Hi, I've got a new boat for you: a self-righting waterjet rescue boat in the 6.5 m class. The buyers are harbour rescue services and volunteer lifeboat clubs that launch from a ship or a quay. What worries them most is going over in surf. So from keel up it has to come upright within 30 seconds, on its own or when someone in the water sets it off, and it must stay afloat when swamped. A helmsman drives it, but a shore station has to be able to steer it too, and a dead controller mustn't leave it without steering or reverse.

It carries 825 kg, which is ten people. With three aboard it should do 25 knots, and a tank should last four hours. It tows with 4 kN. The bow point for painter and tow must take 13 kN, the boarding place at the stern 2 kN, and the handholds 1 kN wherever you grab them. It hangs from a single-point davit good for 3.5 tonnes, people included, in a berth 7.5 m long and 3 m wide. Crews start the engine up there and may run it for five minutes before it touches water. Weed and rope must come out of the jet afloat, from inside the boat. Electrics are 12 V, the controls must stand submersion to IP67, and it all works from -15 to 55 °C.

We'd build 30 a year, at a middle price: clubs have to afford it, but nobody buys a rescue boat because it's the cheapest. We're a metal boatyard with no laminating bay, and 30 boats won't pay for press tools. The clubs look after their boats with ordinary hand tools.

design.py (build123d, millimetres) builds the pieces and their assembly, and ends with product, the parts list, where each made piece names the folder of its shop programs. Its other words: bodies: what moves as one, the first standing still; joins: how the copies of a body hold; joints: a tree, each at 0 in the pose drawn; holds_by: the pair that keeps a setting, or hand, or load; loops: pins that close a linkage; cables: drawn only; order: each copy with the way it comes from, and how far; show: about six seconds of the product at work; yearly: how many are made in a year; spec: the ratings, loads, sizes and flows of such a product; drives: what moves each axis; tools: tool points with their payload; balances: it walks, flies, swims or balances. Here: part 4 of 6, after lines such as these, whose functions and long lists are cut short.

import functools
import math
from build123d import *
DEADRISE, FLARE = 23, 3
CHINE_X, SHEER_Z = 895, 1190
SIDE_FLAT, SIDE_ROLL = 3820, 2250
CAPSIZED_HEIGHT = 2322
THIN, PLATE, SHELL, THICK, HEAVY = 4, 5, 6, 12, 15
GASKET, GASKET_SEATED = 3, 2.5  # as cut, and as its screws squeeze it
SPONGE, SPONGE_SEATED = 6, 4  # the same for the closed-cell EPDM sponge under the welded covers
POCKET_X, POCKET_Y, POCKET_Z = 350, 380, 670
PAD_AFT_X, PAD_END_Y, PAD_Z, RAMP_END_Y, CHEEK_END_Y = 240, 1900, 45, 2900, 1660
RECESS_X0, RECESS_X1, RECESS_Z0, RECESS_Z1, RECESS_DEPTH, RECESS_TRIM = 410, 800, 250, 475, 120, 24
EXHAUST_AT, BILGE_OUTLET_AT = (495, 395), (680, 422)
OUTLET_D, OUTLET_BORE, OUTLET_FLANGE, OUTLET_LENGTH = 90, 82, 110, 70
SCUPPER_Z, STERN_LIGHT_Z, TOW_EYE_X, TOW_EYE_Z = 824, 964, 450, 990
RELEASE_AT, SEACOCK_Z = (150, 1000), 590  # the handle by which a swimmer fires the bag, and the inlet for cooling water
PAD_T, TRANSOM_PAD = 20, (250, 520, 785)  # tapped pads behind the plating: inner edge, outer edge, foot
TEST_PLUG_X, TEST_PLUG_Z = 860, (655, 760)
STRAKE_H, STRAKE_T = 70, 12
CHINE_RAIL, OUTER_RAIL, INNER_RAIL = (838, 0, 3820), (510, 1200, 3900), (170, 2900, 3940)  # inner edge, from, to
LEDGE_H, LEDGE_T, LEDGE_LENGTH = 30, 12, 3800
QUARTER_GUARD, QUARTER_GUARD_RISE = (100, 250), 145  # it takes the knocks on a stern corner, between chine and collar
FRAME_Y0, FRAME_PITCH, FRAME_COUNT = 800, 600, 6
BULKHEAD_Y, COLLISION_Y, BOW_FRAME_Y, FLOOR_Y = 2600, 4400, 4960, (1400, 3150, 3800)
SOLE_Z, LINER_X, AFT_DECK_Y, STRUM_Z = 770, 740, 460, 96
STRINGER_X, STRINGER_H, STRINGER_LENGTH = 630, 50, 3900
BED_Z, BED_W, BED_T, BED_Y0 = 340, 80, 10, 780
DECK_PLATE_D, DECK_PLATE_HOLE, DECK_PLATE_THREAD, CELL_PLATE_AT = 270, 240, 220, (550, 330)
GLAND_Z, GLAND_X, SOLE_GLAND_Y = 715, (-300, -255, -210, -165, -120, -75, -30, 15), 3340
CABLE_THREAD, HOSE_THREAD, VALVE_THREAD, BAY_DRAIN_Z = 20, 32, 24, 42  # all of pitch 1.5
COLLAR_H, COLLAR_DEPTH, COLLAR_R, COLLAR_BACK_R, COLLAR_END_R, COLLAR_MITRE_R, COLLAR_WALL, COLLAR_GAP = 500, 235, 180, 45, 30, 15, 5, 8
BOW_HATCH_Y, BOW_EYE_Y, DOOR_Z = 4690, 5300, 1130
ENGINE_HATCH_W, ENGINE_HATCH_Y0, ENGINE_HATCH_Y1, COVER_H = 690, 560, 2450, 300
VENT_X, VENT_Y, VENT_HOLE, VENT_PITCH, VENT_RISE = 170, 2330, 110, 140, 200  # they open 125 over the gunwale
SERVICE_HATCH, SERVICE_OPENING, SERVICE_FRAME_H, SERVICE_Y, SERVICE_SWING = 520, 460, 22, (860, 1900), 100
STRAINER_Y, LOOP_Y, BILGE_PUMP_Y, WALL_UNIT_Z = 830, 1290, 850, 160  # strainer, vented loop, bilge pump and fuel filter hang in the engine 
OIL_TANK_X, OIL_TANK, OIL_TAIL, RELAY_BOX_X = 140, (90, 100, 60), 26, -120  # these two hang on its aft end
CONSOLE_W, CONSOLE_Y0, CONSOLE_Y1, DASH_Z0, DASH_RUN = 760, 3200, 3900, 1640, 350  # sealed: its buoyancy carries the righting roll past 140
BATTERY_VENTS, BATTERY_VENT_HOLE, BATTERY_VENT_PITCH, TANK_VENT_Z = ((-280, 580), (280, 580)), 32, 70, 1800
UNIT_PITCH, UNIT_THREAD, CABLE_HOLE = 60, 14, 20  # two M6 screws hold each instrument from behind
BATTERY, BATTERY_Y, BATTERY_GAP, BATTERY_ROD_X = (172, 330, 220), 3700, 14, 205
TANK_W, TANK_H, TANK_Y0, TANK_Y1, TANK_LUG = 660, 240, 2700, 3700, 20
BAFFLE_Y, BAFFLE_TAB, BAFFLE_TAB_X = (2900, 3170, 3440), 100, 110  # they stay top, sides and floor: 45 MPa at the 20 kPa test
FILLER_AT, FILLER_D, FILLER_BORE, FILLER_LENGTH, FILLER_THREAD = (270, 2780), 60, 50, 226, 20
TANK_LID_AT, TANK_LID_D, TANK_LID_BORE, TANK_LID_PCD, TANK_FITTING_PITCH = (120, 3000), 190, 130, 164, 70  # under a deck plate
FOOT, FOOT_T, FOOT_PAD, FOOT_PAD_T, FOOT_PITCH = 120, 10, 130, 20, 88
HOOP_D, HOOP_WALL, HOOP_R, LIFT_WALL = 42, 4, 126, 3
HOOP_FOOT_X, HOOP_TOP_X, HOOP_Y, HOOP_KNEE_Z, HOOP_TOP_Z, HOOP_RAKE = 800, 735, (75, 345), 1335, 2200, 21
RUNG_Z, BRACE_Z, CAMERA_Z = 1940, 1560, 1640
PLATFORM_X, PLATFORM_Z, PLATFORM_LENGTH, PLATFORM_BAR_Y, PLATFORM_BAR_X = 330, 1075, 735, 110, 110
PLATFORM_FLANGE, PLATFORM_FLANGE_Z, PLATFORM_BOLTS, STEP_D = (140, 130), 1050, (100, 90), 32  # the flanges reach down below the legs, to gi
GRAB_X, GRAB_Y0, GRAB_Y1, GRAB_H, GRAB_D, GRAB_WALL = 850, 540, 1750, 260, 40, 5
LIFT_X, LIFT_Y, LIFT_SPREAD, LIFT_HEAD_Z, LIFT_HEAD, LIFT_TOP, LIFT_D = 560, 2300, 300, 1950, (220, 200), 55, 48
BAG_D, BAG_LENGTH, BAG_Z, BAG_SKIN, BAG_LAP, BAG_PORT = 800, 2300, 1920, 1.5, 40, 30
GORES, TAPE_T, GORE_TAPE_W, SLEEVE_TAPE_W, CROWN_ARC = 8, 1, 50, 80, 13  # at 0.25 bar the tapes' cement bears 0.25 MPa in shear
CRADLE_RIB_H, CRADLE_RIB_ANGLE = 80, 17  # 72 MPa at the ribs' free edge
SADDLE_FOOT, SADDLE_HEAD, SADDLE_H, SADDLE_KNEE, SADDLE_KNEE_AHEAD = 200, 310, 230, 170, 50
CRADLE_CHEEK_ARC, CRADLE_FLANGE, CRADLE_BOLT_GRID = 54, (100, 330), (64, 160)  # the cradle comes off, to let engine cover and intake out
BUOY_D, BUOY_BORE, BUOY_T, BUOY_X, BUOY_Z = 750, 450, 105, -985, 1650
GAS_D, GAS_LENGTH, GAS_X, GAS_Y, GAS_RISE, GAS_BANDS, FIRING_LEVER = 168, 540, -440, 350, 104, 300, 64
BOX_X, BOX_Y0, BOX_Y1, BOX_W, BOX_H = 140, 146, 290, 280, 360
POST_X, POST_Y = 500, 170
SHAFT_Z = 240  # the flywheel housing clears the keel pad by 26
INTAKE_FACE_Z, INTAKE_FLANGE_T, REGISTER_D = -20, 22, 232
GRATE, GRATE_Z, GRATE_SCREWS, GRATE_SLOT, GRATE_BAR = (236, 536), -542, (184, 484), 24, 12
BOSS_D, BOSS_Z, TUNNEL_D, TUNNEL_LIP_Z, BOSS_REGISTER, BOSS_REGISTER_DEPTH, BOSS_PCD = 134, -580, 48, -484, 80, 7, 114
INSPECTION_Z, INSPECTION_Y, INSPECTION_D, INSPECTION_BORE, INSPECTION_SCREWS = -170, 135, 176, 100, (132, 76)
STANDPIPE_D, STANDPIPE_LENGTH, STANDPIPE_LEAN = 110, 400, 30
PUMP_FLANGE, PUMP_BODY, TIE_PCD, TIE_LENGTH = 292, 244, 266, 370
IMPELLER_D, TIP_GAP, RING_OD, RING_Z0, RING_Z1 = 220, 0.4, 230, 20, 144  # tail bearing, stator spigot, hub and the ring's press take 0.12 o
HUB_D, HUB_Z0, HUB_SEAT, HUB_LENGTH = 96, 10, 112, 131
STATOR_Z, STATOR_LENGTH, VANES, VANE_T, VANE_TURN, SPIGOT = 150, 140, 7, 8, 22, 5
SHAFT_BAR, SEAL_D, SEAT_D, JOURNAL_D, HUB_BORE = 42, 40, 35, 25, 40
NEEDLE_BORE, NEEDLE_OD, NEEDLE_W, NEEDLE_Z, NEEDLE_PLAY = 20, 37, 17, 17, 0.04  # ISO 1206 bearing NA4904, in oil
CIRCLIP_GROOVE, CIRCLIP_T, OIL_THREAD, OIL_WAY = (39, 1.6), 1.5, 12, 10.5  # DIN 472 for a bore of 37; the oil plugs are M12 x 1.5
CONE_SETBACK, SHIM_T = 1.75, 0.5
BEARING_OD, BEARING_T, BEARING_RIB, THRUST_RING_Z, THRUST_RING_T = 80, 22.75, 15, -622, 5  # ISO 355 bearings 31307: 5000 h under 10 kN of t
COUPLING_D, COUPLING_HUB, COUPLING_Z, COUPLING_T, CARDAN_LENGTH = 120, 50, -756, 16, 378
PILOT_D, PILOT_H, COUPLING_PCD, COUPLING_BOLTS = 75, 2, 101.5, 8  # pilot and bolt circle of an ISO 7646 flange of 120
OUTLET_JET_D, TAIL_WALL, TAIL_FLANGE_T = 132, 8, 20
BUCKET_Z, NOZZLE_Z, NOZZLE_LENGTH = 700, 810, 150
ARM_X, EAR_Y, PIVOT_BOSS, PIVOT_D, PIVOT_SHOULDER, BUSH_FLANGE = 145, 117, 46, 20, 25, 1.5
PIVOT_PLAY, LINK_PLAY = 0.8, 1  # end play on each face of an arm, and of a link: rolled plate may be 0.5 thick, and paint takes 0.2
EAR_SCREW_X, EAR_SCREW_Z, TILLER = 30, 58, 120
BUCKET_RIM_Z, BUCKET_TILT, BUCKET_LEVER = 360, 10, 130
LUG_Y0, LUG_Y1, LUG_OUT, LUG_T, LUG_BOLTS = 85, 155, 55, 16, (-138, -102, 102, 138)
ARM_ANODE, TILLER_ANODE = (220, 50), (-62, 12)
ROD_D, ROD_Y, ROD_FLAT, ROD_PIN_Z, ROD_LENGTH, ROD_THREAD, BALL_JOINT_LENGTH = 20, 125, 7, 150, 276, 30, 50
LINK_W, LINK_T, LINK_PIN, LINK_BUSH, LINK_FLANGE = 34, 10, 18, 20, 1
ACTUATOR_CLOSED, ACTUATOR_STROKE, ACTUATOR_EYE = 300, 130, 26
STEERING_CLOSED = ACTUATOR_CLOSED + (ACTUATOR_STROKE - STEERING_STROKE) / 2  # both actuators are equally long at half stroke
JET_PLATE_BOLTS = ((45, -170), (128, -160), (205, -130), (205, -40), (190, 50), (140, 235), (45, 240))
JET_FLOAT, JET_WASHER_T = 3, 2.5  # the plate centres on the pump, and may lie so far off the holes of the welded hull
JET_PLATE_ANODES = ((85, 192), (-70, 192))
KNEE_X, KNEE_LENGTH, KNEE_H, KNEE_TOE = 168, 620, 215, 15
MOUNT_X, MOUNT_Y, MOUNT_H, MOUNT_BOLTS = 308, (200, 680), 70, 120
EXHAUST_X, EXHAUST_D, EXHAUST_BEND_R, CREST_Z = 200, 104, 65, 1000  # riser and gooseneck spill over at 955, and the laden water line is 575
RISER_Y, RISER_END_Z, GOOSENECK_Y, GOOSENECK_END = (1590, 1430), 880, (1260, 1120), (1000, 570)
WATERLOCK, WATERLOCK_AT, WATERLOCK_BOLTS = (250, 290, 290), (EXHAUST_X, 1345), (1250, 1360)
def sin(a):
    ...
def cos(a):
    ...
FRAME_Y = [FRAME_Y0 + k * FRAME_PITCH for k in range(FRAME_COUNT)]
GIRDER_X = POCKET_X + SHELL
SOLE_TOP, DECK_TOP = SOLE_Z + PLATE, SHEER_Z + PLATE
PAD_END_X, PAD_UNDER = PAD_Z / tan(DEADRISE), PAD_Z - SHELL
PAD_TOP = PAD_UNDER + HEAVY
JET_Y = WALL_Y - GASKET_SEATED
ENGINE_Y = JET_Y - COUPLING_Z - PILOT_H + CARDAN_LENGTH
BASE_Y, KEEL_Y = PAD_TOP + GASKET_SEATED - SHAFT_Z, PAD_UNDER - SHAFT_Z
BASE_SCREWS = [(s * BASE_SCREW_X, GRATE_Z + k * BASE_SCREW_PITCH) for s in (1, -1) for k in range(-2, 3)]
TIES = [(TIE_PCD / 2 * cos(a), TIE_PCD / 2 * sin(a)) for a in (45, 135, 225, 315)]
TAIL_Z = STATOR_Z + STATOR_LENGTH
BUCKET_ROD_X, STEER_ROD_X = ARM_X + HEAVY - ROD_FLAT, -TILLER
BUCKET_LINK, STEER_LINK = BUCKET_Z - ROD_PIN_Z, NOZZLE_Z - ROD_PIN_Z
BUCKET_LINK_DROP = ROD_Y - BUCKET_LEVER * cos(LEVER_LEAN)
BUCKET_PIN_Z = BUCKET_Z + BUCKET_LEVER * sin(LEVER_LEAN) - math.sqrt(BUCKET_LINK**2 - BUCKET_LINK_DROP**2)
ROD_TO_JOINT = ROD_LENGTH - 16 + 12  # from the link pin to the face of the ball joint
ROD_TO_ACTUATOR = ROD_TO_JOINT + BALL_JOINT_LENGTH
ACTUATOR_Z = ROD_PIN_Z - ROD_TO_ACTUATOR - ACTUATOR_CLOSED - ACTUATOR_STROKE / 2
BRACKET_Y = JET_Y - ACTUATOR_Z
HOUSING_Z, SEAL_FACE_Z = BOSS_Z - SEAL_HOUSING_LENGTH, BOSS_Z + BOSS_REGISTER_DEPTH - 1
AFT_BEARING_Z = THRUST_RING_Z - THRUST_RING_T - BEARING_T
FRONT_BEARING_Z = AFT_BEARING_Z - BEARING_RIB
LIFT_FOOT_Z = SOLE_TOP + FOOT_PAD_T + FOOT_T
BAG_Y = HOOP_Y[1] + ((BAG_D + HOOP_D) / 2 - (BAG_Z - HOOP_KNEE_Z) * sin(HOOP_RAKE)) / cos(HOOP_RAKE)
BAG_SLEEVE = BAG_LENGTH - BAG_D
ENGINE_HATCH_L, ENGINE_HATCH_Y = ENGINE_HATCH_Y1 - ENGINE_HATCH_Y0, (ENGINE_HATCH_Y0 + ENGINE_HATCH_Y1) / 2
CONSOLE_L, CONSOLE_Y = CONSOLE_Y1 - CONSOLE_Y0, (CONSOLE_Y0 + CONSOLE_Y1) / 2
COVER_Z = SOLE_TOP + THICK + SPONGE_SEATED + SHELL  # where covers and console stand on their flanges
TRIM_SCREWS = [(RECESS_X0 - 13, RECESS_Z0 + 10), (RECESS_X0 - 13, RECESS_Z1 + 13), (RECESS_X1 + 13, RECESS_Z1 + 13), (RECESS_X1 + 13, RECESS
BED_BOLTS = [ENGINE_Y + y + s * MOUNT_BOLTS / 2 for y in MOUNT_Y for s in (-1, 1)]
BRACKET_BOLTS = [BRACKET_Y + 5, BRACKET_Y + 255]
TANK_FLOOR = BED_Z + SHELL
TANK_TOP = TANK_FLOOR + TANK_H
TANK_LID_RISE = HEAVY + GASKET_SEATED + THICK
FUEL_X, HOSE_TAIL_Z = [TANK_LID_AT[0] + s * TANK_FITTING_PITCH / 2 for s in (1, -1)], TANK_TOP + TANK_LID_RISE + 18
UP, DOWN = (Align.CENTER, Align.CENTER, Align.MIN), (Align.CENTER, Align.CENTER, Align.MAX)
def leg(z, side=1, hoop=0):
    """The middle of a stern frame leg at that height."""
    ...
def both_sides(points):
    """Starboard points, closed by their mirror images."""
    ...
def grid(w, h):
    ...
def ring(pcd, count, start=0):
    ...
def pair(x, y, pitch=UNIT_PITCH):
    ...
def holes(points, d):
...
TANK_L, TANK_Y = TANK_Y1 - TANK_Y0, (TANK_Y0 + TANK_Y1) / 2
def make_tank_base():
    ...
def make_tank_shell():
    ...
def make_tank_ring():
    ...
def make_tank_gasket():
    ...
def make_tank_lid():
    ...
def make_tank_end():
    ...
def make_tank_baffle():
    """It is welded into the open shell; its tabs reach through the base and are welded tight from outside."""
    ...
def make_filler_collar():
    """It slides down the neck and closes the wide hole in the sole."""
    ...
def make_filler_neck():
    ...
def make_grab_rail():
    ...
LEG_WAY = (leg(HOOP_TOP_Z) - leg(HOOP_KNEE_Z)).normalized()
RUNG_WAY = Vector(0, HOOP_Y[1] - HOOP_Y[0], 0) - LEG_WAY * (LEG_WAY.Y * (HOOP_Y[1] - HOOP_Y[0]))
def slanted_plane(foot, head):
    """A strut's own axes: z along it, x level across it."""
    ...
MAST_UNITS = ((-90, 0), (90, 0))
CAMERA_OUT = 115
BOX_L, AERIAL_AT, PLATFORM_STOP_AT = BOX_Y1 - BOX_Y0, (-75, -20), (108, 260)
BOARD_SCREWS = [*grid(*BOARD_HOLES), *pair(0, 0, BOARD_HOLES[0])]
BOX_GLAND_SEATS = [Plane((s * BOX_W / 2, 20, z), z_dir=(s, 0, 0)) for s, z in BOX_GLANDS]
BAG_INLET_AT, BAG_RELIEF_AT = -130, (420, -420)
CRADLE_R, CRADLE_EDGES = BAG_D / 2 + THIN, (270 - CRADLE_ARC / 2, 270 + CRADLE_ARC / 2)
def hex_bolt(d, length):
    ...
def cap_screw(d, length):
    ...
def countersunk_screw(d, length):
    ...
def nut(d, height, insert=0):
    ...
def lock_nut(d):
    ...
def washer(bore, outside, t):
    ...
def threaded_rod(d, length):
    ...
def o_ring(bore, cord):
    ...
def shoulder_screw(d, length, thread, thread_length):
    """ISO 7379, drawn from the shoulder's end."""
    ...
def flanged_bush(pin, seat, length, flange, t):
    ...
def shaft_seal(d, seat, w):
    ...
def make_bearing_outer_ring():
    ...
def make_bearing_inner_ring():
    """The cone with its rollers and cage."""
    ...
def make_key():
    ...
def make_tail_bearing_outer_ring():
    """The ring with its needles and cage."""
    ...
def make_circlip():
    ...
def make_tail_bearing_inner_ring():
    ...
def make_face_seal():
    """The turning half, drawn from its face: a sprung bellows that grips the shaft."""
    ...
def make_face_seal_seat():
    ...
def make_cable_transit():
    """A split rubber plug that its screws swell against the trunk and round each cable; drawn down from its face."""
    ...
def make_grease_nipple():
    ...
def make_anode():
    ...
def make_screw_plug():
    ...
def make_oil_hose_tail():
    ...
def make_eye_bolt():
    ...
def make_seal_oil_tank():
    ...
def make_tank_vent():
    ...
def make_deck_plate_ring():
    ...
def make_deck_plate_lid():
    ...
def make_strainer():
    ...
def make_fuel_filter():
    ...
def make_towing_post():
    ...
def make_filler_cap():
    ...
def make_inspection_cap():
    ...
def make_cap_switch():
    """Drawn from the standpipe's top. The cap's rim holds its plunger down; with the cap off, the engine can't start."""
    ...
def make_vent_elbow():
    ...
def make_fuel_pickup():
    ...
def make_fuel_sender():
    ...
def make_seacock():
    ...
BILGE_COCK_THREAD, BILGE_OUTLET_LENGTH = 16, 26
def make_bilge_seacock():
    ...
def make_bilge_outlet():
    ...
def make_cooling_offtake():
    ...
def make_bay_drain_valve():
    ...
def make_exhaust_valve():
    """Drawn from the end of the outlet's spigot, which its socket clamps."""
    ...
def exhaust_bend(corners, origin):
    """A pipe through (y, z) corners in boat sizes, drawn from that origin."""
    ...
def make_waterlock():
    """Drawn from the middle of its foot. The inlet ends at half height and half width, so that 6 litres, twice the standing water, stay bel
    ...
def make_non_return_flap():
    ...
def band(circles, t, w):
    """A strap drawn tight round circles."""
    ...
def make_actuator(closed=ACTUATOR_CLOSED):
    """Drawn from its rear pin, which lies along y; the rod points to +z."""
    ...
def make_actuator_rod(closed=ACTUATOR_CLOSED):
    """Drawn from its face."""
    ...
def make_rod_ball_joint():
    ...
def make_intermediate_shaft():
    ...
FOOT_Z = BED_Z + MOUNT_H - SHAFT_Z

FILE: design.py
OIL_FILTER_AT, SEA_PUMP = (160, 400, 380), (170, 440, 695, 790)  # 350 and 440 under the rim of the forward hatch


def make_engine():
    """A four-cylinder turbo diesel, drawn from its output flange with the crankshaft along y. Its jacketed riser lets the cooling water in past the crest."""
    with BuildPart() as engine:
        for size, at, r in (((300, 640, 360), (0, 450, 120), 25), ((220, 560, 90), (0, 460, -95), 25), ((250, 600, 125), (0, 450, 360), 20), ((190, 560, 80), (0, 450, 455), 30),  # block, sump, head, rocker cover
                            ((70, 200, 150), (-155, 560, 390), 10), ((110, 460, 130), (-190, 430, 255), 25), ((120, 500, 70), (170, 440, 250), 25)):  # control unit, charge cooler, manifold
            with BuildPart():
                with Locations(at):
                    Box(*size)
                fillet(edges(), r)
        for x, z, y0, y1, d in ((0, 0, 30, 140, 320), (215, 350, 260, 740, 140), (170, 330, 170, 270, 170),  # flywheel housing, heat exchanger, turbine
                                (-190, 400, 90, 290, 170), (-185, 40, 120, 340, 95), (-185, 120, 720, 830, 135), (*SEA_PUMP, 95),  # air filter, starter, alternator, sea water pump
                                (0, 0, 760, 830, 170), (0, 230, 760, 830, 130), (0, 380, 740, 790, 190)):  # crank pulley, coolant pump, timing case
            with Locations(Pos(x, y0, z) * Rot(-90, 0, 0)):
                Cylinder(d / 2, y1 - y0, align=UP)
        add(exhaust_bend([(ENGINE_Y + 200, SHAFT_Z + 340), (RISER_Y[0], SHAFT_Z + 340), (RISER_Y[0], CREST_Z), (RISER_Y[1], CREST_Z), (RISER_Y[1], RISER_END_Z)], (0, ENGINE_Y, SHAFT_Z)))
        with Locations((0, 600, 490), (215, 660, 410)):
            Cylinder(28, 30, align=UP)  # filler caps
        with Locations(OIL_FILTER_AT):
            Cylinder(47.5, 150, align=UP)
        with Locations(*[(0, y, FOOT_Z) for y in MOUNT_Y]):
            Box(2 * MOUNT_X + 50, 70, 16, align=UP)
        with BuildSketch(Plane.XY.offset(FOOT_Z)):
            with Locations(*[p for y in MOUNT_Y for p in pair(0, y, 2 * MOUNT_X)]):
                SlotOverall(21, 17, rotation=90)
        extrude(amount=16, mode=Mode.SUBTRACT)
        bores(Plane.XZ.offset(-30), [(0, 0)], 290, 70)
        bores(Plane.XZ.offset(-100), [(0, 0)], 70, 80)
    return engine.part


def make_flywheel():
    with BuildPart() as flywheel:
        revolve(half_section([(0, -PILOT_H), *[(d, z - PILOT_H) for d, z in PILOT], (COUPLING_D, 0), (COUPLING_D, 18), (70, 18), (70, 55), (280, 55), (280, 99.9), (69.9, 99.9), (69.9, 179.9), (0, 179.9)]), Axis.Z)
        bores(Plane.XY.offset(18), COUPLING_HOLES, 10, 18)
    return flywheel.part


def make_engine_mount():
    with BuildPart() as mount:
        with BuildSketch():
            RectangleRounded(60, MOUNT_BOLTS + 34, 12)
            holes([(0, MOUNT_BOLTS / 2), (0, -MOUNT_BOLTS / 2)], 11)
        extrude(amount=6)
        revolve(half_section([(0, 6), (60, 6), (56, 48), (30, 56), (30, MOUNT_H - 4), (40, MOUNT_H - 4), (40, MOUNT_H), (16, MOUNT_H), (16, MOUNT_H + 45), (0, MOUNT_H + 45)]), Axis.Z)
    return mount.part


BOAT = Pos(0, 0, CAPSIZED_HEIGHT) * Rot(0, 180, 0)
FLIP, SIDES = Rot(180, 0, 0), (1, -1)


def at(x, y, z):
    return BOAT * Pos(x, y, z)


def frame(origin, x_dir, z_dir):
    return Plane(origin, x_dir=x_dir, z_dir=z_dir).location


def across(y, x=0, z=0, side=1):
    """Upright across the boat, facing aft; for side -1 turned to face forward."""
    return BOAT * frame((x, y, z), (side, 0, 0), (0, -side, 0))


def along(x, y=0, z=0):
    """Upright along the boat, facing starboard."""
    return BOAT * frame((x, y, z), (0, 1, 0), (1, 0, 0))


def sided(v, side):
    return Vector(side * v.X, v.Y, v.Z)


def on_shell(plane, side, x=0, y=0, z=0):
    return BOAT * frame(sided(plane.origin, side), plane.x_dir, sided(plane.z_dir, side)) * Pos(x, side * y, z)


def lifted(places, z, turn=Location()):
    return [p * Pos(0, 0, z) * turn for p in places]


def spread(places, points, z=0, turn=Location()):
    return [p * Pos(x, y, z) * turn for p in places for x, y in points]


def copies(piece, places):
    return [p * piece for p in places]


def rail_places(rail):
    return [across((rail[1] + rail[2]) / 2, s * rail[0], outer_bottom(rail[0])[1], s) for s in SIDES]


def bed_place(y, side):
    return BOAT * frame((side * POCKET_X, y, BED_Z), (-side, 0, 0), (0, -side, 0))


WING_FRAMES = [across(y + PLATE * (s > 0), side=s) for s in SIDES for y in FRAME_Y]
FOAM_CELLS = [across(y + (FRAME_PITCH + PLATE) / 2, side=s) for s in SIDES for y in FRAME_Y[:-1]]
FLOORS = [across(y + SHELL) for y in FLOOR_Y]

STRINGERS = [across(STRINGER_LENGTH / 2, side=s) * stringer_place() * Pos(0, STRINGER_H / 2) for s in SIDES]
CHEEKS = [BOAT * frame((s * PAD_AFT_X, POCKET_Y, PAD_TOP), (s * (PAD_END_X - PAD_AFT_X), PAD_END_Y - POCKET_Y, 0), (PAD_END_Y - POCKET_Y, s * (PAD_AFT_X - PAD_END_X), 0)) * Pos(0, 0, -SHELL * (s > 0)) for s in SIDES]
RAMP = at(0, PAD_END_Y, PAD_Z) * Rot(-math.degrees(math.atan2(PAD_Z, RAMP_END_Y - PAD_END_Y)), 0, 0) * Pos(0, 0, -SHELL)
LEDGES = [on_shell(SIDE_PLANE, s, LEDGE_LENGTH / 2 - SIDE_FLAT, COLLAR_MID + (COLLAR_H + LEDGE_H) / 2, -PLATE - LEDGE_T / 2) * Plane.YZ.location for s in SIDES]
QUARTER_GUARDS = [on_shell(SIDE_PLANE, s, QUARTER_GUARD[0] / 2 - SIDE_FLAT, -QUARTER_GUARD_RISE, -2 * PLATE) for s in SIDES]
SIDE_COLLARS = [on_shell(SIDE_PLANE, s, COLLAR_LENGTH / 2 - SIDE_FLAT, COLLAR_MID, -PLATE) for s in SIDES]
TRANSOM_FACE = across(-SHELL)
OUTLETS = [across(RECESS_DEPTH, *EXHAUST_AT), across(-SHELL, 0, SCUPPER_Z)]
EXHAUST_VALVE, SEACOCK = across(RECESS_DEPTH + OUTLET_LENGTH, *EXHAUST_AT, -1), across(POCKET_Y, 0, SEACOCK_Z, -1) * Rot(0, 0, 90)
BILGE_SEACOCK = across(RECESS_DEPTH + BILGE_OUTLET_LENGTH - BILGE_COCK_THREAD, *BILGE_OUTLET_AT, -1) * Rot(0, 0, 90)
TRIM_BOLTS = spread([TRANSOM_FACE], TRIM_SCREWS, THIN)
TEST_PLUGS = spread([TRANSOM_FACE], [p for z in TEST_PLUG_Z for p in pair(0, z, 2 * TEST_PLUG_X)])
EYES = spread([TRANSOM_FACE], pair(0, TOW_EYE_Z, 2 * TOW_EYE_X))
POSTS = [at(s * POST_X, POST_Y, DECK_TOP) for s in SIDES]

JET = across(JET_Y, 0, SHAFT_Z)
JET_UP, JET_DOWN = Rot(-90, 0, 0), Rot(90, 0, 0)
BUCKET, NOZZLE, TAIL = JET * Pos(0, 0, BUCKET_Z) * Rot(-BUCKET_TILT, 0, 0), JET * Pos(0, 0, NOZZLE_Z), JET * Pos(0, 0, TAIL_Z)
INSPECTION = JET * Pos(0, INSPECTION_Y, INSPECTION_Z) * JET_UP
INTAKE_SCREWS = [*[JET * Pos(x, KEEL_Y, z) * JET_DOWN for x, z in BASE_SCREWS], *[JET * Pos(x, BASE_Y - THICK, z) * JET_DOWN for x, z in GRATE_HOLES]]
HOUSING_SCREWS, JET_SCREWS = spread([JET], ring(BOSS_PCD, 6), HOUSING_Z - HOUSING_FLANGE_T, FLIP), spread([INSPECTION], grid(*INSPECTION_SCREWS), GASKET_SEATED + THICK)
STANDPIPE = INSPECTION * Pos(0, 0, GASKET_SEATED + THICK) * Rot(-STANDPIPE_LEAN, 0, 0)
OFFTAKE = TAIL * OFFTAKE_SEAT.location
OIL_PORTS = [JET * Pos(0, 0, BOSS_Z) * seat.location for seat in OIL_PORT_SEATS]
BEARINGS = [JET * Pos(0, 0, AFT_BEARING_Z), JET * Pos(0, 0, FRONT_BEARING_Z) * FLIP]
KEYS = [JET * frame((SEAT_D / 2 - KEYWAY_DEPTH, 0, z), (0, 0, 1), (1, 0, 0)) for z in SHAFT_KEYS]
CARDAN = JET * Pos(0, 0, COUPLING_Z + PILOT_H) * FLIP
CARDAN_BOLTS = [*spread([CARDAN], COUPLING_HOLES, 11), *spread([CARDAN], COUPLING_HOLES, CARDAN_LENGTH - 11, FLIP)]
JET_PLATE_SCREWS = spread([JET], both_sides(JET_PLATE_BOLTS), THICK + JET_WASHER_T)
TIE_RODS = spread([JET], TIES, INTAKE_FACE_Z - INTAKE_FLANGE_T + TIE_LENGTH)
PIVOTS = [TAIL * seat.location for seat in PIVOT_SEATS]
PIVOT_WASHERS, LINK_LIFT = lifted(PIVOTS, PIVOT_PLAY + BUSH_FLANGE + HEAVY), LINK_PLAY / 2 + LINK_FLANGE
ARM_FACES = [BUCKET * frame((s * LUG_X, 0, 0), (0, 0, 1), (s, 0, 0)) for s in SIDES]
ANODES = [*[face * Pos(ARM_ANODE[0], -s * ARM_ANODE[1]) for face, s in zip(ARM_FACES, SIDES)], *spread([JET], JET_PLATE_ANODES, THICK), NOZZLE * Pos(TILLER_ANODE[0], EAR_Y + HEAVY, TILLER_ANODE[1]) * JET_UP]
LUG_SCREWS = [face * Pos(BUCKET_RIM_Z + LUG_BOLT_Z, -s * y, -HEAVY) * FLIP for face, s in zip(ARM_FACES, SIDES) for y in LUG_BOLTS]
EAR_SCREWS = [NOZZLE * Pos(x, s * (EAR_Y + HEAVY), z) * Rot(-90 * s, 0, 0) for s in SIDES for x, z in pair(0, EAR_SCREW_Z, 2 * EAR_SCREW_X)]
RODS = [JET * Pos(BUCKET_ROD_X, ROD_Y, BUCKET_PIN_Z), JET * Pos(STEER_ROD_X, ROD_Y, ROD_PIN_Z) * Rot(0, 0, 90)]
GLAND_SEALS = spread([JET], [(BUCKET_ROD_X, ROD_Y), (STEER_ROD_X, ROD_Y)], THICK)
ROD_GLANDS = lifted(GLAND_SEALS, GLAND_SEAL_T)
ROD_RINGS = [g * Pos(0, 0, z) for g in ROD_GLANDS for z in GLAND_GROOVE[2]]
ACTUATORS = lifted(GLAND_SEALS, ACTUATOR_Z - THICK)
LINK_STARTS = [JET * frame((LUG_X, ROD_Y, BUCKET_PIN_Z), (0, -BUCKET_LINK_DROP, math.sqrt(BUCKET_LINK**2 - BUCKET_LINK_DROP**2)), (1, 0, 0)),
               JET * frame((STEER_ROD_X, ROD_Y + ROD_FLAT, ROD_PIN_Z), (0, 0, 1), (0, 1, 0))]
LINK_PINS = [start * Pos(x, 0) for start, length in zip(LINK_STARTS, (BUCKET_LINK, STEER_LINK)) for x in (0, length)]
ACTUATOR_BOLTS = [a * JET_UP * Pos(0, 0, ACTUATOR_EYE / 2) for a in ACTUATORS]

MOUNTS = [at(s * MOUNT_X, ENGINE_Y + y, BED_Z) for y in MOUNT_Y for s in SIDES]
PLATFORM_FLANGES = [across(-SHELL, s * PLATFORM_X, PLATFORM_FLANGE_Z) for s in SIDES]
THROUGH_BOLTS = [(at(s * MOUNT_X, y, BED_Z + t), t + BED_T) for ys, t in ((BRACKET_BOLTS, THICK), (BED_BOLTS, 6)) for y in ys for s in SIDES]  # place, grip
PLATFORM_SCREWS = spread(PLATFORM_FLANGES, grid(*PLATFORM_BOLTS), HEAVY)
WATERLOCK_SCREWS = [at(MOUNT_X, y, BED_Z - BED_T) * FLIP for y in WATERLOCK_BOLTS]
TANK_LID = at(*TANK_LID_AT, TANK_TOP)
TANK_SCREWS = spread([TANK_LID], ring(TANK_LID_PCD, 6), TANK_LID_RISE)
VENT_ELBOW, FUEL_FEED, FUEL_SENDER, FUEL_RETURN = spread([TANK_LID], grid(TANK_FITTING_PITCH, TANK_FITTING_PITCH), TANK_LID_RISE)
DECK_PLATES = [at(*spot, SOLE_TOP) for spot in (TANK_LID_AT, CELL_PLATE_AT)]

CONSOLE, CONSOLE_BASE, ENGINE_HATCH = at(0, CONSOLE_Y0, COVER_Z), at(0, CONSOLE_Y, SOLE_TOP), at(0, ENGINE_HATCH_Y, SOLE_TOP)
HATCHES = [at(0, BOW_HATCH_Y, DECK_TOP), across(CONSOLE_Y1, 0, DOOR_Z, -1)]
BOX, BOX_DOOR = at(BOX_X, (BOX_Y0 + BOX_Y1) / 2, DECK_TOP), across(BOX_Y1, BOX_X, DECK_TOP + BOX_H / 2, -1)
BOARD_SEAT = across(BOX_Y0, BOX_X, DECK_TOP + BOX_H / 2 + 30, -1)
STANDOFFS = spread([BOARD_SEAT], BOARD_SCREWS)
COVER_SCREWS = [spread([place], points, THICK + SPONGE_SEATED + SHELL)
                for place, points in ((HATCHES[0], HATCH_HOLES), (HATCHES[1], HATCH_HOLES), (ENGINE_HATCH, ENGINE_HOLES), (CONSOLE_BASE, CONSOLE_HOLES), (BOX_DOOR, BOX_HOLES))]
CABLE_GLANDS = [*[across(BULKHEAD_Y, x, GLAND_Z) for x in GLAND_X], at(*LIGHT_GLAND_AT, SHEER_Z) * FLIP, *[BOX * seat.location for seat in BOX_GLAND_SEATS],
                at(*RELEASE_GLAND_AT, DECK_TOP), *[at(x, y, SOLE_TOP) for x, y in SOLE_GLANDS]]
HOSE_GLANDS = [*[across(BULKHEAD_Y, x, HOSE_TAIL_Z) for x in FUEL_X], at(FUEL_X[0], SOLE_GLAND_Y, SOLE_TOP)]
ENGINE_COVER = at(0, ENGINE_HATCH_Y, COVER_Z)
SERVICE_HATCHES = [at(0, y, COVER_Z + COVER_H) * Rot(0, 0, turn) for y, turn in zip(SERVICE_Y, (0, 180))]
BATTERIES = [at(s * BATTERY_X, BATTERY_Y, SOLE_TOP) for s in SIDES]
BATTERY_RODS = [at(s * BATTERY_ROD_X, BATTERY_Y, SOLE_TOP + 1) for s in SIDES]

FEET = [*[at(s * HOOP_FOOT_X, y, DECK_TOP) for y in HOOP_Y for s in SIDES], at(0, HOOP_Y[0], DECK_TOP), *[at(x, LIFT_Y + y, SOLE_TOP) for x, y in grid(2 * LIFT_X, 2 * LIFT_SPREAD)]]
FOOT_BOLTS = spread(FEET, grid(FOOT_PITCH, FOOT_PITCH), FOOT_PAD_T + FOOT_T)
LIFT_LEGS = [at(0, LIFT_Y, 0) * slanted_plane(Vector(i * LIFT_X, j * LIFT_SPREAD, LIFT_FOOT_Z), Vector(i * LIFT_TOP, j * LIFT_TOP, LIFT_HEAD_Z)).location for i in SIDES for j in SIDES]
LIFT_TOP_PLATE = at(0, LIFT_Y, LIFT_HEAD_Z)
RUNGS = [BOAT * frame(leg(RUNG_Z, s), sided(LEG_WAY, s), sided(RUNG_WAY, s)) for s in SIDES]
HOOP_AFT = Vector(0, -cos(HOOP_RAKE), -sin(HOOP_RAKE))
CAMERA_PLATE = BOAT * frame(leg(CAMERA_Z) + HOOP_AFT * HOOP_D / 2, (-1, 0, 0), HOOP_AFT)
MAST_Y = (leg(HOOP_TOP_Z).Y + leg(HOOP_TOP_Z, 1, 1).Y) / 2
MAST = at(0, MAST_Y, HOOP_TOP_Z + HOOP_D / 2)
PLATFORM_Y = -SHELL - HEAVY

BAG = along(0, BAG_Y, BAG_Z)
BAG_VALVES = [BAG * Pos(0, -BAG_D / 2, z) * JET_DOWN for z in (BAG_INLET_AT, *BAG_RELIEF_AT)]
BAG_ENDS = [BAG * turn * Pos(0, 0, BAG_SLEEVE / 2) for turn in (Location(), FLIP)]
BAG_GORES = [end * Rot(0, 0, (k - 0.5) * 360 / GORES) for end in BAG_ENDS for k in range(GORES)]
CRADLE_RIBS = [BAG * Rot(0, 0, 270 + s * CRADLE_RIB_ANGLE) * Pos(CRADLE_R, -PLATE / 2) * Plane.ZX.location for s in SIDES]
SADDLE_HEADS = [at(s * (LINER_X + THICK / 2), BAG_Y, DECK_TOP + SADDLE_H) for s in SIDES]
CRADLE_BOLTS = spread(SADDLE_HEADS, grid(*CRADLE_BOLT_GRID), 2 * FOOT_T)
BONDING_STRIPS = [BAG * Rot(0, 0, edge) * turn for edge, turn in zip(CRADLE_EDGES, (FLIP, Location()))]
GAS = along(GAS_X, GAS_Y, DECK_TOP + GAS_RISE)
GAS_BRACKETS = [at(x, GAS_Y, DECK_TOP) * Rot(0, 0, 90) for x, _ in pair(GAS_X, 0, GAS_BANDS)]
BUOY_PLANE = Plane(Vector(BUOY_X, leg(BUOY_Z).Y, BUOY_Z) - HOOP_AFT * (HOOP_D + BUOY_T) / 2, x_dir=(1, 0, 0), z_dir=HOOP_AFT)


def lashing_places():
    """Where the port aft leg crosses the middle of the lifebuoy's ring."""
    middle = (BUOY_D + BUOY_BORE) / 4
    a, b = (Vector(*tuple(BUOY_PLANE.to_local_coords(leg(z, -1)))[:2]) for z in (BUOY_Z, HOOP_TOP_Z))
    way = (b - a).normalized()
    nearest = a - way * a.dot(way)
    spots = [nearest + way * s * math.sqrt(middle**2 - nearest.length**2) for s in SIDES]
    return [BOAT * BUOY_PLANE.location * frame(p, p, p.cross(Vector(0, 0, 1))) for p in spots]


ON_DASH = {name: CONSOLE * DASH.location * Pos(*spot) for name, spot in (("Helm", HELM_AT), ("Lever base", LEVER_AT), ("Display", DISPLAY_AT), ("Kill cord switch", KILL_CORD_AT), ("Backup panel", BACKUP_AT))}
STOP_BUTTON, ENGINE_STOP_BUTTON = [CONSOLE * DASH.location * Pos(*spot) for spot in (STOP_AT, ENGINE_STOP_AT)]
PLATFORM_STOP = across(BOX_Y0 - SHELL, BOX_X + PLATFORM_STOP_AT[0], DECK_TOP + PLATFORM_STOP_AT[1])
UNITS = {  # place, thickness of the panel, pitch of the screws
    **{f"{name}-1": (place, THIN, UNIT_PITCH) for name, place in ON_DASH.items()},
    "Compass-1": (CONSOLE * Pos(0, COMPASS_Y, CONSOLE_H), THIN, UNIT_PITCH),
    "Battery switch-1": (across(CONSOLE_Y0, SWITCH_AT[0], COVER_Z + SWITCH_AT[1]), THIN, UNIT_PITCH),
    "Fuse box-1": (across(CONSOLE_Y0 + THIN, FUSE_BOX_AT[0], COVER_Z + FUSE_BOX_AT[1], -1), THIN, UNIT_PITCH),
    **{f"Air vent-{k + 1}": (at(s * VENT_X, VENT_Y, COVER_Z + COVER_H), THIN, VENT_PITCH) for k, s in enumerate(SIDES)},
    **{f"Battery vent-{k + 1}": (CONSOLE * Pos(*spot, CONSOLE_H), THIN, BATTERY_VENT_PITCH) for k, spot in enumerate(BATTERY_VENTS)},
    "Tank vent-1": (across(CONSOLE_Y1, FUEL_X[0], TANK_VENT_Z, -1), THIN, UNIT_PITCH),
    "Strainer-1": (ENGINE_COVER * STRAINER_SEAT.location, THIN, UNIT_PITCH),
    "Vented loop-1": (ENGINE_COVER * LOOP_SEAT.location, THIN, UNIT_PITCH),
    "Fuel filter-1": (across(ENGINE_HATCH_Y1 - THIN, 0, COVER_Z + WALL_UNIT_Z), THIN, UNIT_PITCH),
    "Release handle-1": (across(-SHELL, *RELEASE_AT), SHELL, UNIT_PITCH),
    "Bilge strum-1": (across(FLOOR_Y[0], 0, STRUM_Z), SHELL, UNIT_PITCH),
    "Bilge pump-1": (ENGINE_COVER * BILGE_PUMP_SEAT.location, THIN, UNIT_PITCH),
    **{f"{name}-1": (across(ENGINE_HATCH_Y0 + THIN, x, COVER_Z + WALL_UNIT_Z, -1), THIN, UNIT_PITCH) for name, x in (("Seal oil tank", OIL_TANK_X), ("Backup relay box", RELAY_BOX_X))},
    "Radio aerial-1": (BOX * Pos(*AERIAL_AT, BOX_H), THIN, UNIT_PITCH),
    "Camera-1": (CAMERA_PLATE * Pos(CAMERA_OUT, 0, THIN), THIN, UNIT_PITCH),
    "Satellite aerial-1": (MAST * Pos(*MAST_UNITS[1], THIN), THIN, UNIT_PITCH),
    **{f"Cylinder bracket-{k + 1}": (place, PLATE, UNIT_PITCH) for k, place in enumerate(GAS_BRACKETS)},
}
UNIT_SCREWS = [screw for place, t, pitch in UNITS.values() for screw in spread([place], pair(0, 0, pitch), -t, FLIP)]
SERVICE_SCREWS = spread(SERVICE_HATCHES, SERVICE_HOLES, -THIN, FLIP)
LAMPS = {"Stern light-1": (across(-SHELL, 0, STERN_LIGHT_Z), SHELL), "Navigation light-1": (MAST * Pos(*MAST_UNITS[0], THIN), THIN)}


def unit(name):
    return (UNITS | LAMPS)[name][0]


def make_lashing():
    bulge, bar = (BUOY_D - BUOY_BORE) / 4 - BUOY_T / 2, (BUOY_T + HOOP_D) / 2
    return band([(-bulge, 0, BUOY_T / 2), (bulge, 0, BUOY_T / 2), (20, bar, HOOP_D / 2), (-20, bar, HOOP_D / 2)], 2, 12)


if __name__ == "__main__":
    assembly = Compound(children=[
        on_shell(BOTTOM_PLANE, 1) * make_bottom_plate_starboard(),  # Bottom plate starboard-1
        on_shell(BOTTOM_PLANE, -1) * make_bottom_plate_port(),  # Bottom plate port-1
        on_shell(SIDE_PLANE, 1) * make_side_plate_starboard(),  # Side plate starboard-1
        on_shell(SIDE_PLANE, -1) * make_side_plate_port(),  # Side plate port-1
        across(0) * make_transom(),  # Transom-1
        across(POCKET_Y) * make_pocket_wall(),  # Pocket wall-1
        at(0, 0, POCKET_Z) * make_pocket_roof(),  # Pocket roof-1
        at(0, 0, PAD_UNDER) * make_keel_pad(),  # Keel pad-1
        RAMP * make_keel_ramp(),  # Keel ramp-1
        *copies(make_pad_cheek(), CHEEKS),  # Pad cheek
        *copies(make_chine_rail(), rail_places(CHINE_RAIL)),  # Chine rail
        *copies(make_outer_spray_rail(), rail_places(OUTER_RAIL)),  # Outer spray rail
        *copies(make_inner_spray_rail(), rail_places(INNER_RAIL)),  # Inner spray rail
        *copies(make_collar_ledge(), LEDGES),  # Collar ledge
        *copies(make_quarter_guard(), QUARTER_GUARDS),  # Quarter guard
        BOAT * frame((0, -SHELL - STRAKE_T / 2, SHEER_Z - STRAKE_H / 2), (0, 0, 1), (1, 0, 0)) * make_transom_strake(),  # Transom strake-1
        across(RECESS_DEPTH) * make_recess_wall(),  # Recess wall-1
        at(RECESS_X0, 0, RECESS_Z0) * Rot(0, -DEADRISE, 0) * Pos(0, 0, -THIN) * make_recess_floor(),  # Recess floor-1
        across(RECESS_DEPTH + SHELL) * make_recess_back(),  # Recess back-1
        TRANSOM_FACE * make_recess_trim(),  # Recess trim-1
        *copies(cap_screw(6, 10), TRIM_BOLTS),  # Trim screw with thread lock
        *copies(make_outlet(), OUTLETS),  # Outlet
        *copies(make_non_return_flap(), OUTLETS),  # Non-return flap
        across(RECESS_DEPTH, *BILGE_OUTLET_AT) * make_bilge_outlet(),  # Bilge outlet-1
        BILGE_SEACOCK * make_bilge_seacock(),  # Bilge seacock-1
        EXHAUST_VALVE * make_exhaust_valve(),  # Exhaust valve-1
        *copies(make_screw_plug(), TEST_PLUGS),  # Test plug
        *copies(make_girder(), [along(POCKET_X), along(-GIRDER_X)]),  # Girder
        *copies(make_wing_frame(), WING_FRAMES),  # Wing frame
        *copies(make_stringer(), STRINGERS),  # Stringer
        *copies(make_floor(), FLOORS),  # Floor
        across(BULKHEAD_Y + PLATE) * make_engine_bulkhead(),  # Engine bulkhead-1
        across(COLLISION_Y + PLATE) * make_collision_bulkhead(),  # Collision bulkhead-1
        across(BOW_FRAME_Y + PLATE) * make_bow_frame(),  # Bow frame-1
        along(-SHELL / 2) * make_stem_bar(),  # Stem bar-1
        along(-PAD_T / 2) * make_bow_lug(),  # Bow lug-1
        bed_place((BED_Y0 + BULKHEAD_Y) / 2, 1) * make_engine_bed_starboard(),  # Engine bed starboard-1
        bed_place((BED_Y0 + BULKHEAD_Y) / 2, -1) * make_engine_bed_port(),  # Engine bed port-1
        *copies(make_tank_bearer(), [bed_place(TANK_Y, s) for s in SIDES]),  # Tank bearer
        at(0, 0, SOLE_Z) * make_sole(),  # Sole-1
        *copies(make_deck_plate_ring(), DECK_PLATES),  # Deck plate ring
        *copies(make_deck_plate_lid(), DECK_PLATES),  # Deck plate lid
        across(BULKHEAD_Y, 0, BAY_DRAIN_Z) * make_bay_drain_valve(),  # Bay drain valve-1
        *copies(make_liner(), [along(LINER_X, 0, SOLE_TOP), along(-LINER_X - PLATE, 0, SOLE_TOP)]),  # Liner
        *copies(make_side_deck(), [at(0, 0, SHEER_Z), at(0, 0, DECK_TOP) * Rot(0, 180, 0)]),  # Side deck
        at(0, 0, SHEER_Z) * make_aft_deck(),  # Aft deck-1
        at(0, 0, SHEER_Z) * make_foredeck(),  # Foredeck-1
        at(*TRUNK_AT, SOLE_TOP) * make_cable_trunk(),  # Cable trunk-1
        at(*TRUNK_AT, SHEER_Z) * make_cable_transit(),  # Cable transit-1
        *copies(make_buoyancy_foam(), FOAM_CELLS),  # Buoyancy foam
        *copies(make_side_collar(), SIDE_COLLARS),  # Side collar
        on_shell(SIDE_PLANE, 1, 0, COLLAR_MID, -PLATE) * make_bow_collar_starboard(),  # Bow collar starboard-1
        on_shell(SIDE_PLANE, -1, 0, COLLAR_MID, -PLATE) * make_bow_collar_port(),  # Bow collar port-1
        *copies(make_side_collar_foam(), SIDE_COLLARS),  # Side collar foam
        on_shell(SIDE_PLANE, 1, 0, COLLAR_MID, -PLATE) * make_bow_collar_foam_starboard(),  # Bow collar foam starboard-1
        on_shell(SIDE_PLANE, -1, 0, COLLAR_MID, -PLATE) * make_bow_collar_foam_port(),  # Bow collar foam port-1
        *copies(make_grab_rail_pad(), [at(s * GRAB_X, y, DECK_TOP) for s in SIDES for y in (GRAB_Y0, GRAB_Y1)]),  # Grab rail pad
        *copies(make_grab_rail(), [at(s * GRAB_X, GRAB_Y0, DECK_TOP) for s in SIDES]),  # Grab rail
        *copies(make_eye_bolt(), EYES),  # Eye bolt with thread lock
        *copies(make_towing_post(), POSTS),  # Towing post with thread lock
        *copies(make_transom_pad(), [across(PAD_T), across(0, side=-1)]),  # Transom pad
        *copies(make_deck_pad(), [p * Rot(0, 0, 180 * k) for k, p in enumerate(lifted(POSTS, -PLATE - PAD_T))]),  # Deck pad
        at(0, JET_Y - GRATE_Z, PAD_TOP) * make_intake_gasket(),  # Intake gasket-1

        JET * make_intake(),  # Intake-1
        JET * Pos(0, BASE_Y, GRATE_Z) * JET_DOWN * make_intake_grate(),  # Intake grate-1
        *copies(countersunk_screw(10, 30), INTAKE_SCREWS),  # Intake screw with thread lock
        INSPECTION * make_inspection_gasket(),  # Inspection gasket-1
        INSPECTION * Pos(0, 0, GASKET_SEATED) * make_standpipe_flange(),  # Standpipe flange-1
        STANDPIPE * make_standpipe(),  # Standpipe-1
        STANDPIPE * Pos(0, 0, STANDPIPE_LENGTH) * make_inspection_cap(),  # Inspection cap-1
        STANDPIPE * Pos(0, 0, STANDPIPE_LENGTH) * make_cap_switch(),  # Cap switch-1
        SEACOCK * make_seacock(),  # Seacock-1
        OFFTAKE * make_cooling_offtake(),  # Cooling offtake-1
        unit("Strainer-1") * make_strainer(),  # Strainer-1
        *copies(cap_screw(8, 25), JET_SCREWS),  # Jet screw with thread lock
        *copies(cap_screw(8, 70), HOUSING_SCREWS),  # Housing screw with thread lock
        JET * Pos(0, 0, BOSS_Z) * make_seal_housing(),  # Seal housing-1
        JET * Pos(0, 0, BOSS_Z + BOSS_SEAL_SEAT[1] / 2) * o_ring(BOSS_REGISTER, 3),  # Housing seal-1
        JET * Pos(0, 0, SEAL_FACE_Z) * make_face_seal(),  # Face seal-1
        JET * Pos(0, 0, SEAL_FACE_Z) * make_face_seal_seat(),  # Face seal seat-1
        JET * Pos(0, 0, BOSS_Z + LIP_SEAL_Z - LIP_SEAL_W) * shaft_seal(SEAL_D, LIP_SEAL_D, LIP_SEAL_W),  # Shaft seal-1
        JET * make_impeller_shaft(),  # Impeller shaft-1
        JET * Pos(0, 0, THRUST_RING_Z - THRUST_RING_T) * make_thrust_ring(),  # Thrust ring-1
        *copies(make_bearing_inner_ring(), BEARINGS),  # Bearing inner ring
        *copies(make_bearing_outer_ring(), BEARINGS),  # Bearing outer ring
        JET * Pos(0, 0, HOUSING_Z) * make_bearing_housing(),  # Bearing housing-1
        JET * Pos(0, 0, FRONT_BEARING_Z - CONE_SETBACK + SHIM_T) * make_bearing_spacer(),  # Bearing spacer-1
        JET * Pos(0, 0, FRONT_BEARING_Z - CONE_SETBACK) * washer(SPACER_BORE, 45, SHIM_T),  # Bearing shim-1
        JET * Pos(0, HOUSING_D / 2, HOUSING_Z + GREASE_Z) * JET_UP * make_grease_nipple(),  # Grease nipple-1
        JET * Pos(0, 0, HOUSING_Z + HOUSING_END) * shaft_seal(COUPLING_HUB, BEARING_OD, 8),  # Grease seal-1
        *copies(make_key(), KEYS),  # Key
        JET * Pos(0, 0, COUPLING_Z) * make_coupling_flange(),  # Coupling flange-1
        CARDAN * Pos(0, 0, PILOT_H) * washer(25, 44, 4),  # Coupling washer-1
        CARDAN * Pos(0, 0, PILOT_H + 4) * nut(FRONT_THREAD, 12),  # Coupling nut with thread lock-1
        CARDAN * make_intermediate_shaft(),  # Intermediate shaft-1
        JET * Pos(0, 0, HUB_Z0) * make_impeller(),  # Impeller-1
        JET * Pos(0, 0, HUB_Z0 + HUB_SEAT) * nut(REAR_THREAD, 15),  # Impeller nut with thread lock-1
        JET * make_impeller_housing(),  # Impeller housing-1
        JET * Pos(0, 0, RING_Z0) * make_wear_ring(),  # Wear ring-1
        JET * Pos(0, 0, THICK / 2) * o_ring(285, 4),  # Transom seal-1
        JET * Pos(0, BARREL_D / 2, RING_SCREW_Z) * JET_UP * cap_screw(6, 12),  # Wear ring screw with thread lock-1
        JET * Pos(0, 0, INTAKE_FACE_Z - FLANGE_SEAL_SEAT[1] / 2) * o_ring(REGISTER_D, 3),  # Flange seal-1
        *copies(o_ring(12, 2.5), spread([JET], TIES, INTAKE_FACE_Z - TIE_SEAL_SEAT[1] / 2)),  # Tie rod seal
        JET * Pos(0, 0, -GASKET_SEATED) * make_jet_plate_gasket(),  # Jet plate gasket-1
        JET * make_jet_transom_plate(),  # Jet transom plate-1
        JET * Pos(0, KEEL_Y, THICK) * make_cavitation_plate(),  # Cavitation plate-1
        *copies(make_cavitation_knee(), [JET * Pos(x, KEEL_Y + SHELL, THICK) * Plane.ZY.location for x in (KNEE_X + SHELL, -KNEE_X)]),  # Cavitation knee
        *copies(washer(10.5, 30, JET_WASHER_T), lifted(JET_PLATE_SCREWS, -JET_WASHER_T)),  # Jet plate washer
        JET * Pos(0, 0, STATOR_Z) * make_stator(),  # Stator-1
        JET * Pos(0, 0, STATOR_Z + NEEDLE_Z) * make_tail_bearing_outer_ring(),  # Tail bearing outer ring-1
        JET * Pos(0, 0, STATOR_Z + NEEDLE_Z) * make_tail_bearing_inner_ring(),  # Tail bearing inner ring-1
        JET * Pos(0, 0, STATOR_Z + NEEDLE_Z - CIRCLIP_T) * make_circlip(),  # Tail bearing circlip-1
        *copies(shaft_seal(JOURNAL_D, HUB_BORE, LIP_SEAL_W), [JET * Pos(0, 0, STATOR_Z + HUB_SEAL_Z) * turn for turn in (Location(), FLIP)]),  # Hub seal
        *copies(make_screw_plug(), [OIL_PORTS[1], TAIL * Pos(0, 0, SPIGOT + CONE_LENGTH)]),  # Oil plug
        OIL_PORTS[0] * make_oil_hose_tail(),  # Oil hose tail-1
        unit("Seal oil tank-1") * make_seal_oil_tank(),  # Seal oil tank-1
        TAIL * Pos(0, 0, SPIGOT) * make_tail_cone(),  # Tail cone-1
        TAIL * make_tailpipe(),  # Tailpipe-1
        *copies(threaded_rod(12, TIE_LENGTH), TIE_RODS),  # Tie rod with thread lock
        *copies(lock_nut(12), [*spread([TAIL], TIES, TAIL_FLANGE_T), *lifted(ACTUATOR_BOLTS, -ACTUATOR_EYE - THICK, FLIP)]),  # Lock nut M12
        NOZZLE * make_steering_nozzle(),  # Steering nozzle-1
        NOZZLE * Pos(0, EAR_Y + HEAVY) * JET_DOWN * make_tiller(),  # Tiller-1
        NOZZLE * Pos(0, -EAR_Y) * JET_DOWN * make_nozzle_ear(),  # Nozzle ear-1
        BUCKET * Pos(0, 0, BUCKET_RIM_Z) * make_reverse_bucket(),  # Reverse bucket-1
        *copies(make_bucket_arm(), [BUCKET * Pos(x, 0) * Plane.ZY.location for x in (LUG_X, -ARM_X)]),  # Bucket arm
        *copies(hex_bolt(10, 30), LUG_SCREWS + EAR_SCREWS + JET_PLATE_SCREWS),  # Bolt M10x30 with thread lock
        *copies(hex_bolt(10, 40), PLATFORM_SCREWS),  # Platform bolt with thread lock
        *copies(flanged_bush(PIVOT_D, BUSH_OD, HEAVY + BUSH_FLANGE, 30, BUSH_FLANGE), lifted(PIVOTS, PIVOT_PLAY + BUSH_FLANGE, FLIP)),  # Pivot bush
        *copies(washer(PIVOT_D + 0.2, 30, BUSH_FLANGE), PIVOT_WASHERS),  # Pivot thrust washer
        *copies(shoulder_screw(PIVOT_D, PIVOT_SHOULDER, PIN_THREAD, 22), lifted(PIVOTS, -PIN_SEAT)),  # Pivot pin with thread lock
        *copies(make_anode(), ANODES),  # Anode
        *copies(cap_screw(10, 25), lifted(ANODES, 14)),  # Anode screw with thread lock
        *copies(washer(GLAND_THREAD + 0.7, 39, GLAND_SEAL_T), GLAND_SEALS),  # Gland seal
        *copies(make_rod_gland(), ROD_GLANDS),  # Rod gland
        *copies(o_ring(19.5, 2.5), ROD_RINGS),  # Rod seal
        *copies(make_push_rod(), RODS),  # Push rod
        LINK_STARTS[0] * Pos(0, 0, LINK_LIFT) * make_bucket_link(),  # Bucket link-1
        LINK_STARTS[1] * Pos(0, 0, LINK_LIFT) * make_steering_link(),  # Steering link-1
        *copies(flanged_bush(LINK_PIN, LINK_BUSH, LINK_T + LINK_FLANGE, 26, LINK_FLANGE), lifted(LINK_PINS, LINK_LIFT, FLIP)),  # Link bush
        *copies(washer(LINK_PIN + 0.2, 26, LINK_FLANGE), lifted(LINK_PINS, LINK_LIFT + LINK_T)),  # Link thrust washer
        *copies(make_link_pin(), LINK_PINS),  # Link pin
        *copies(nut(12, 6), lifted(RODS, -ROD_TO_JOINT)),  # Rod jam nut
        *copies(make_rod_ball_joint(), lifted(RODS, -ROD_TO_JOINT)),  # Rod ball joint with thread lock
        RODS[0] * Pos(0, 0, -ROD_TO_ACTUATOR) * make_actuator_rod(),  # Actuator rod-1
        ACTUATORS[0] * make_actuator(),  # Actuator-1
        RODS[1] * Pos(0, 0, -ROD_TO_ACTUATOR) * make_actuator_rod(STEERING_CLOSED),  # Steering actuator rod-1
        ACTUATORS[1] * make_actuator(STEERING_CLOSED),  # Steering actuator-1
        *copies(hex_bolt(12, 55), ACTUATOR_BOLTS),  # Actuator bolt
        at(BUCKET_ROD_X, BRACKET_Y, BED_Z) * make_bucket_actuator_bracket(),  # Bucket actuator bracket-1
        at(STEER_ROD_X, BRACKET_Y, BED_Z + THICK) * Rot(0, 180, 0) * make_steering_actuator_bracket(),  # Steering actuator bracket-1
        *copies(make_engine_mount(), MOUNTS),  # Engine mount
        *copies(washer(17, 30, 3), lifted(MOUNTS, MOUNT_H + 16)),  # Mount washer
        *copies(lock_nut(16), lifted(MOUNTS, MOUNT_H + 19)),  # Lock nut M16
        at(0, ENGINE_Y, SHAFT_Z) * make_engine(),  # Engine-1
        across(ENGINE_Y, 0, SHAFT_Z, -1) * make_flywheel(),  # Engine flywheel-1
        *copies(hex_bolt(10, 35), [p for p, _ in THROUGH_BOLTS] + CRADLE_BOLTS),  # Bolt M10x35
        *copies(lock_nut(10), [p * Pos(0, 0, -grip) * FLIP for p, grip in THROUGH_BOLTS] + lifted(LINK_PINS, -HEAVY, FLIP) + lifted(CRADLE_BOLTS, -2 * FOOT_T, FLIP)),  # Lock nut M10
        *copies(hex_bolt(10, 25), CARDAN_BOLTS + FOOT_BOLTS + WATERLOCK_SCREWS),  # Bolt M10x25 with thread lock
        at(*WATERLOCK_AT, BED_Z) * make_waterlock(),  # Waterlock-1
        at(0, TANK_Y, BED_Z) * make_tank_base(),  # Tank base-1
        at(0, TANK_Y, TANK_FLOOR) * make_tank_shell(),  # Tank shell-1
        *copies(make_tank_end(), [across(y, 0, TANK_FLOOR) for y in (TANK_Y0 + THIN, TANK_Y1)]),  # Tank end
        *copies(make_tank_baffle(), [across(y, 0, TANK_FLOOR) for y in BAFFLE_Y]),  # Tank baffle
        at(*FILLER_AT, TANK_TOP) * make_filler_neck(),  # Filler neck-1
        at(*FILLER_AT, SOLE_TOP) * make_filler_collar(),  # Filler collar-1
        at(*FILLER_AT, TANK_TOP + FILLER_LENGTH) * make_filler_cap(),  # Filler cap-1
        TANK_LID * make_tank_ring(),  # Tank ring-1
        TANK_LID * Pos(0, 0, HEAVY) * make_tank_gasket(),  # Tank gasket-1
        TANK_LID * Pos(0, 0, HEAVY + GASKET_SEATED) * make_tank_lid(),  # Tank lid-1
        *copies(cap_screw(8, 25), TANK_SCREWS),  # Tank screw with thread lock
        *copies(make_fuel_pickup(), [FUEL_FEED, FUEL_RETURN]),  # Fuel pickup
        VENT_ELBOW * Rot(0, 0, 180) * make_vent_elbow(),  # Vent elbow-1
        FUEL_SENDER * make_fuel_sender(),  # Fuel sender-1
        unit("Tank vent-1") * make_tank_vent(),  # Tank vent-1
        unit("Fuel filter-1") * make_fuel_filter(),  # Fuel filter-1
        *copies(make_hatch_ring(), HATCHES),  # Hatch ring
        *copies(make_hatch_gasket(), lifted(HATCHES, THICK)),  # Hatch gasket
        *copies(make_hatch_lid(), lifted(HATCHES, THICK + SPONGE_SEATED)),  # Hatch lid
        ENGINE_HATCH * make_engine_hatch_ring(),  # Engine hatch ring-1
        ENGINE_HATCH * Pos(0, 0, THICK) * make_engine_hatch_gasket(),  # Engine hatch gasket-1
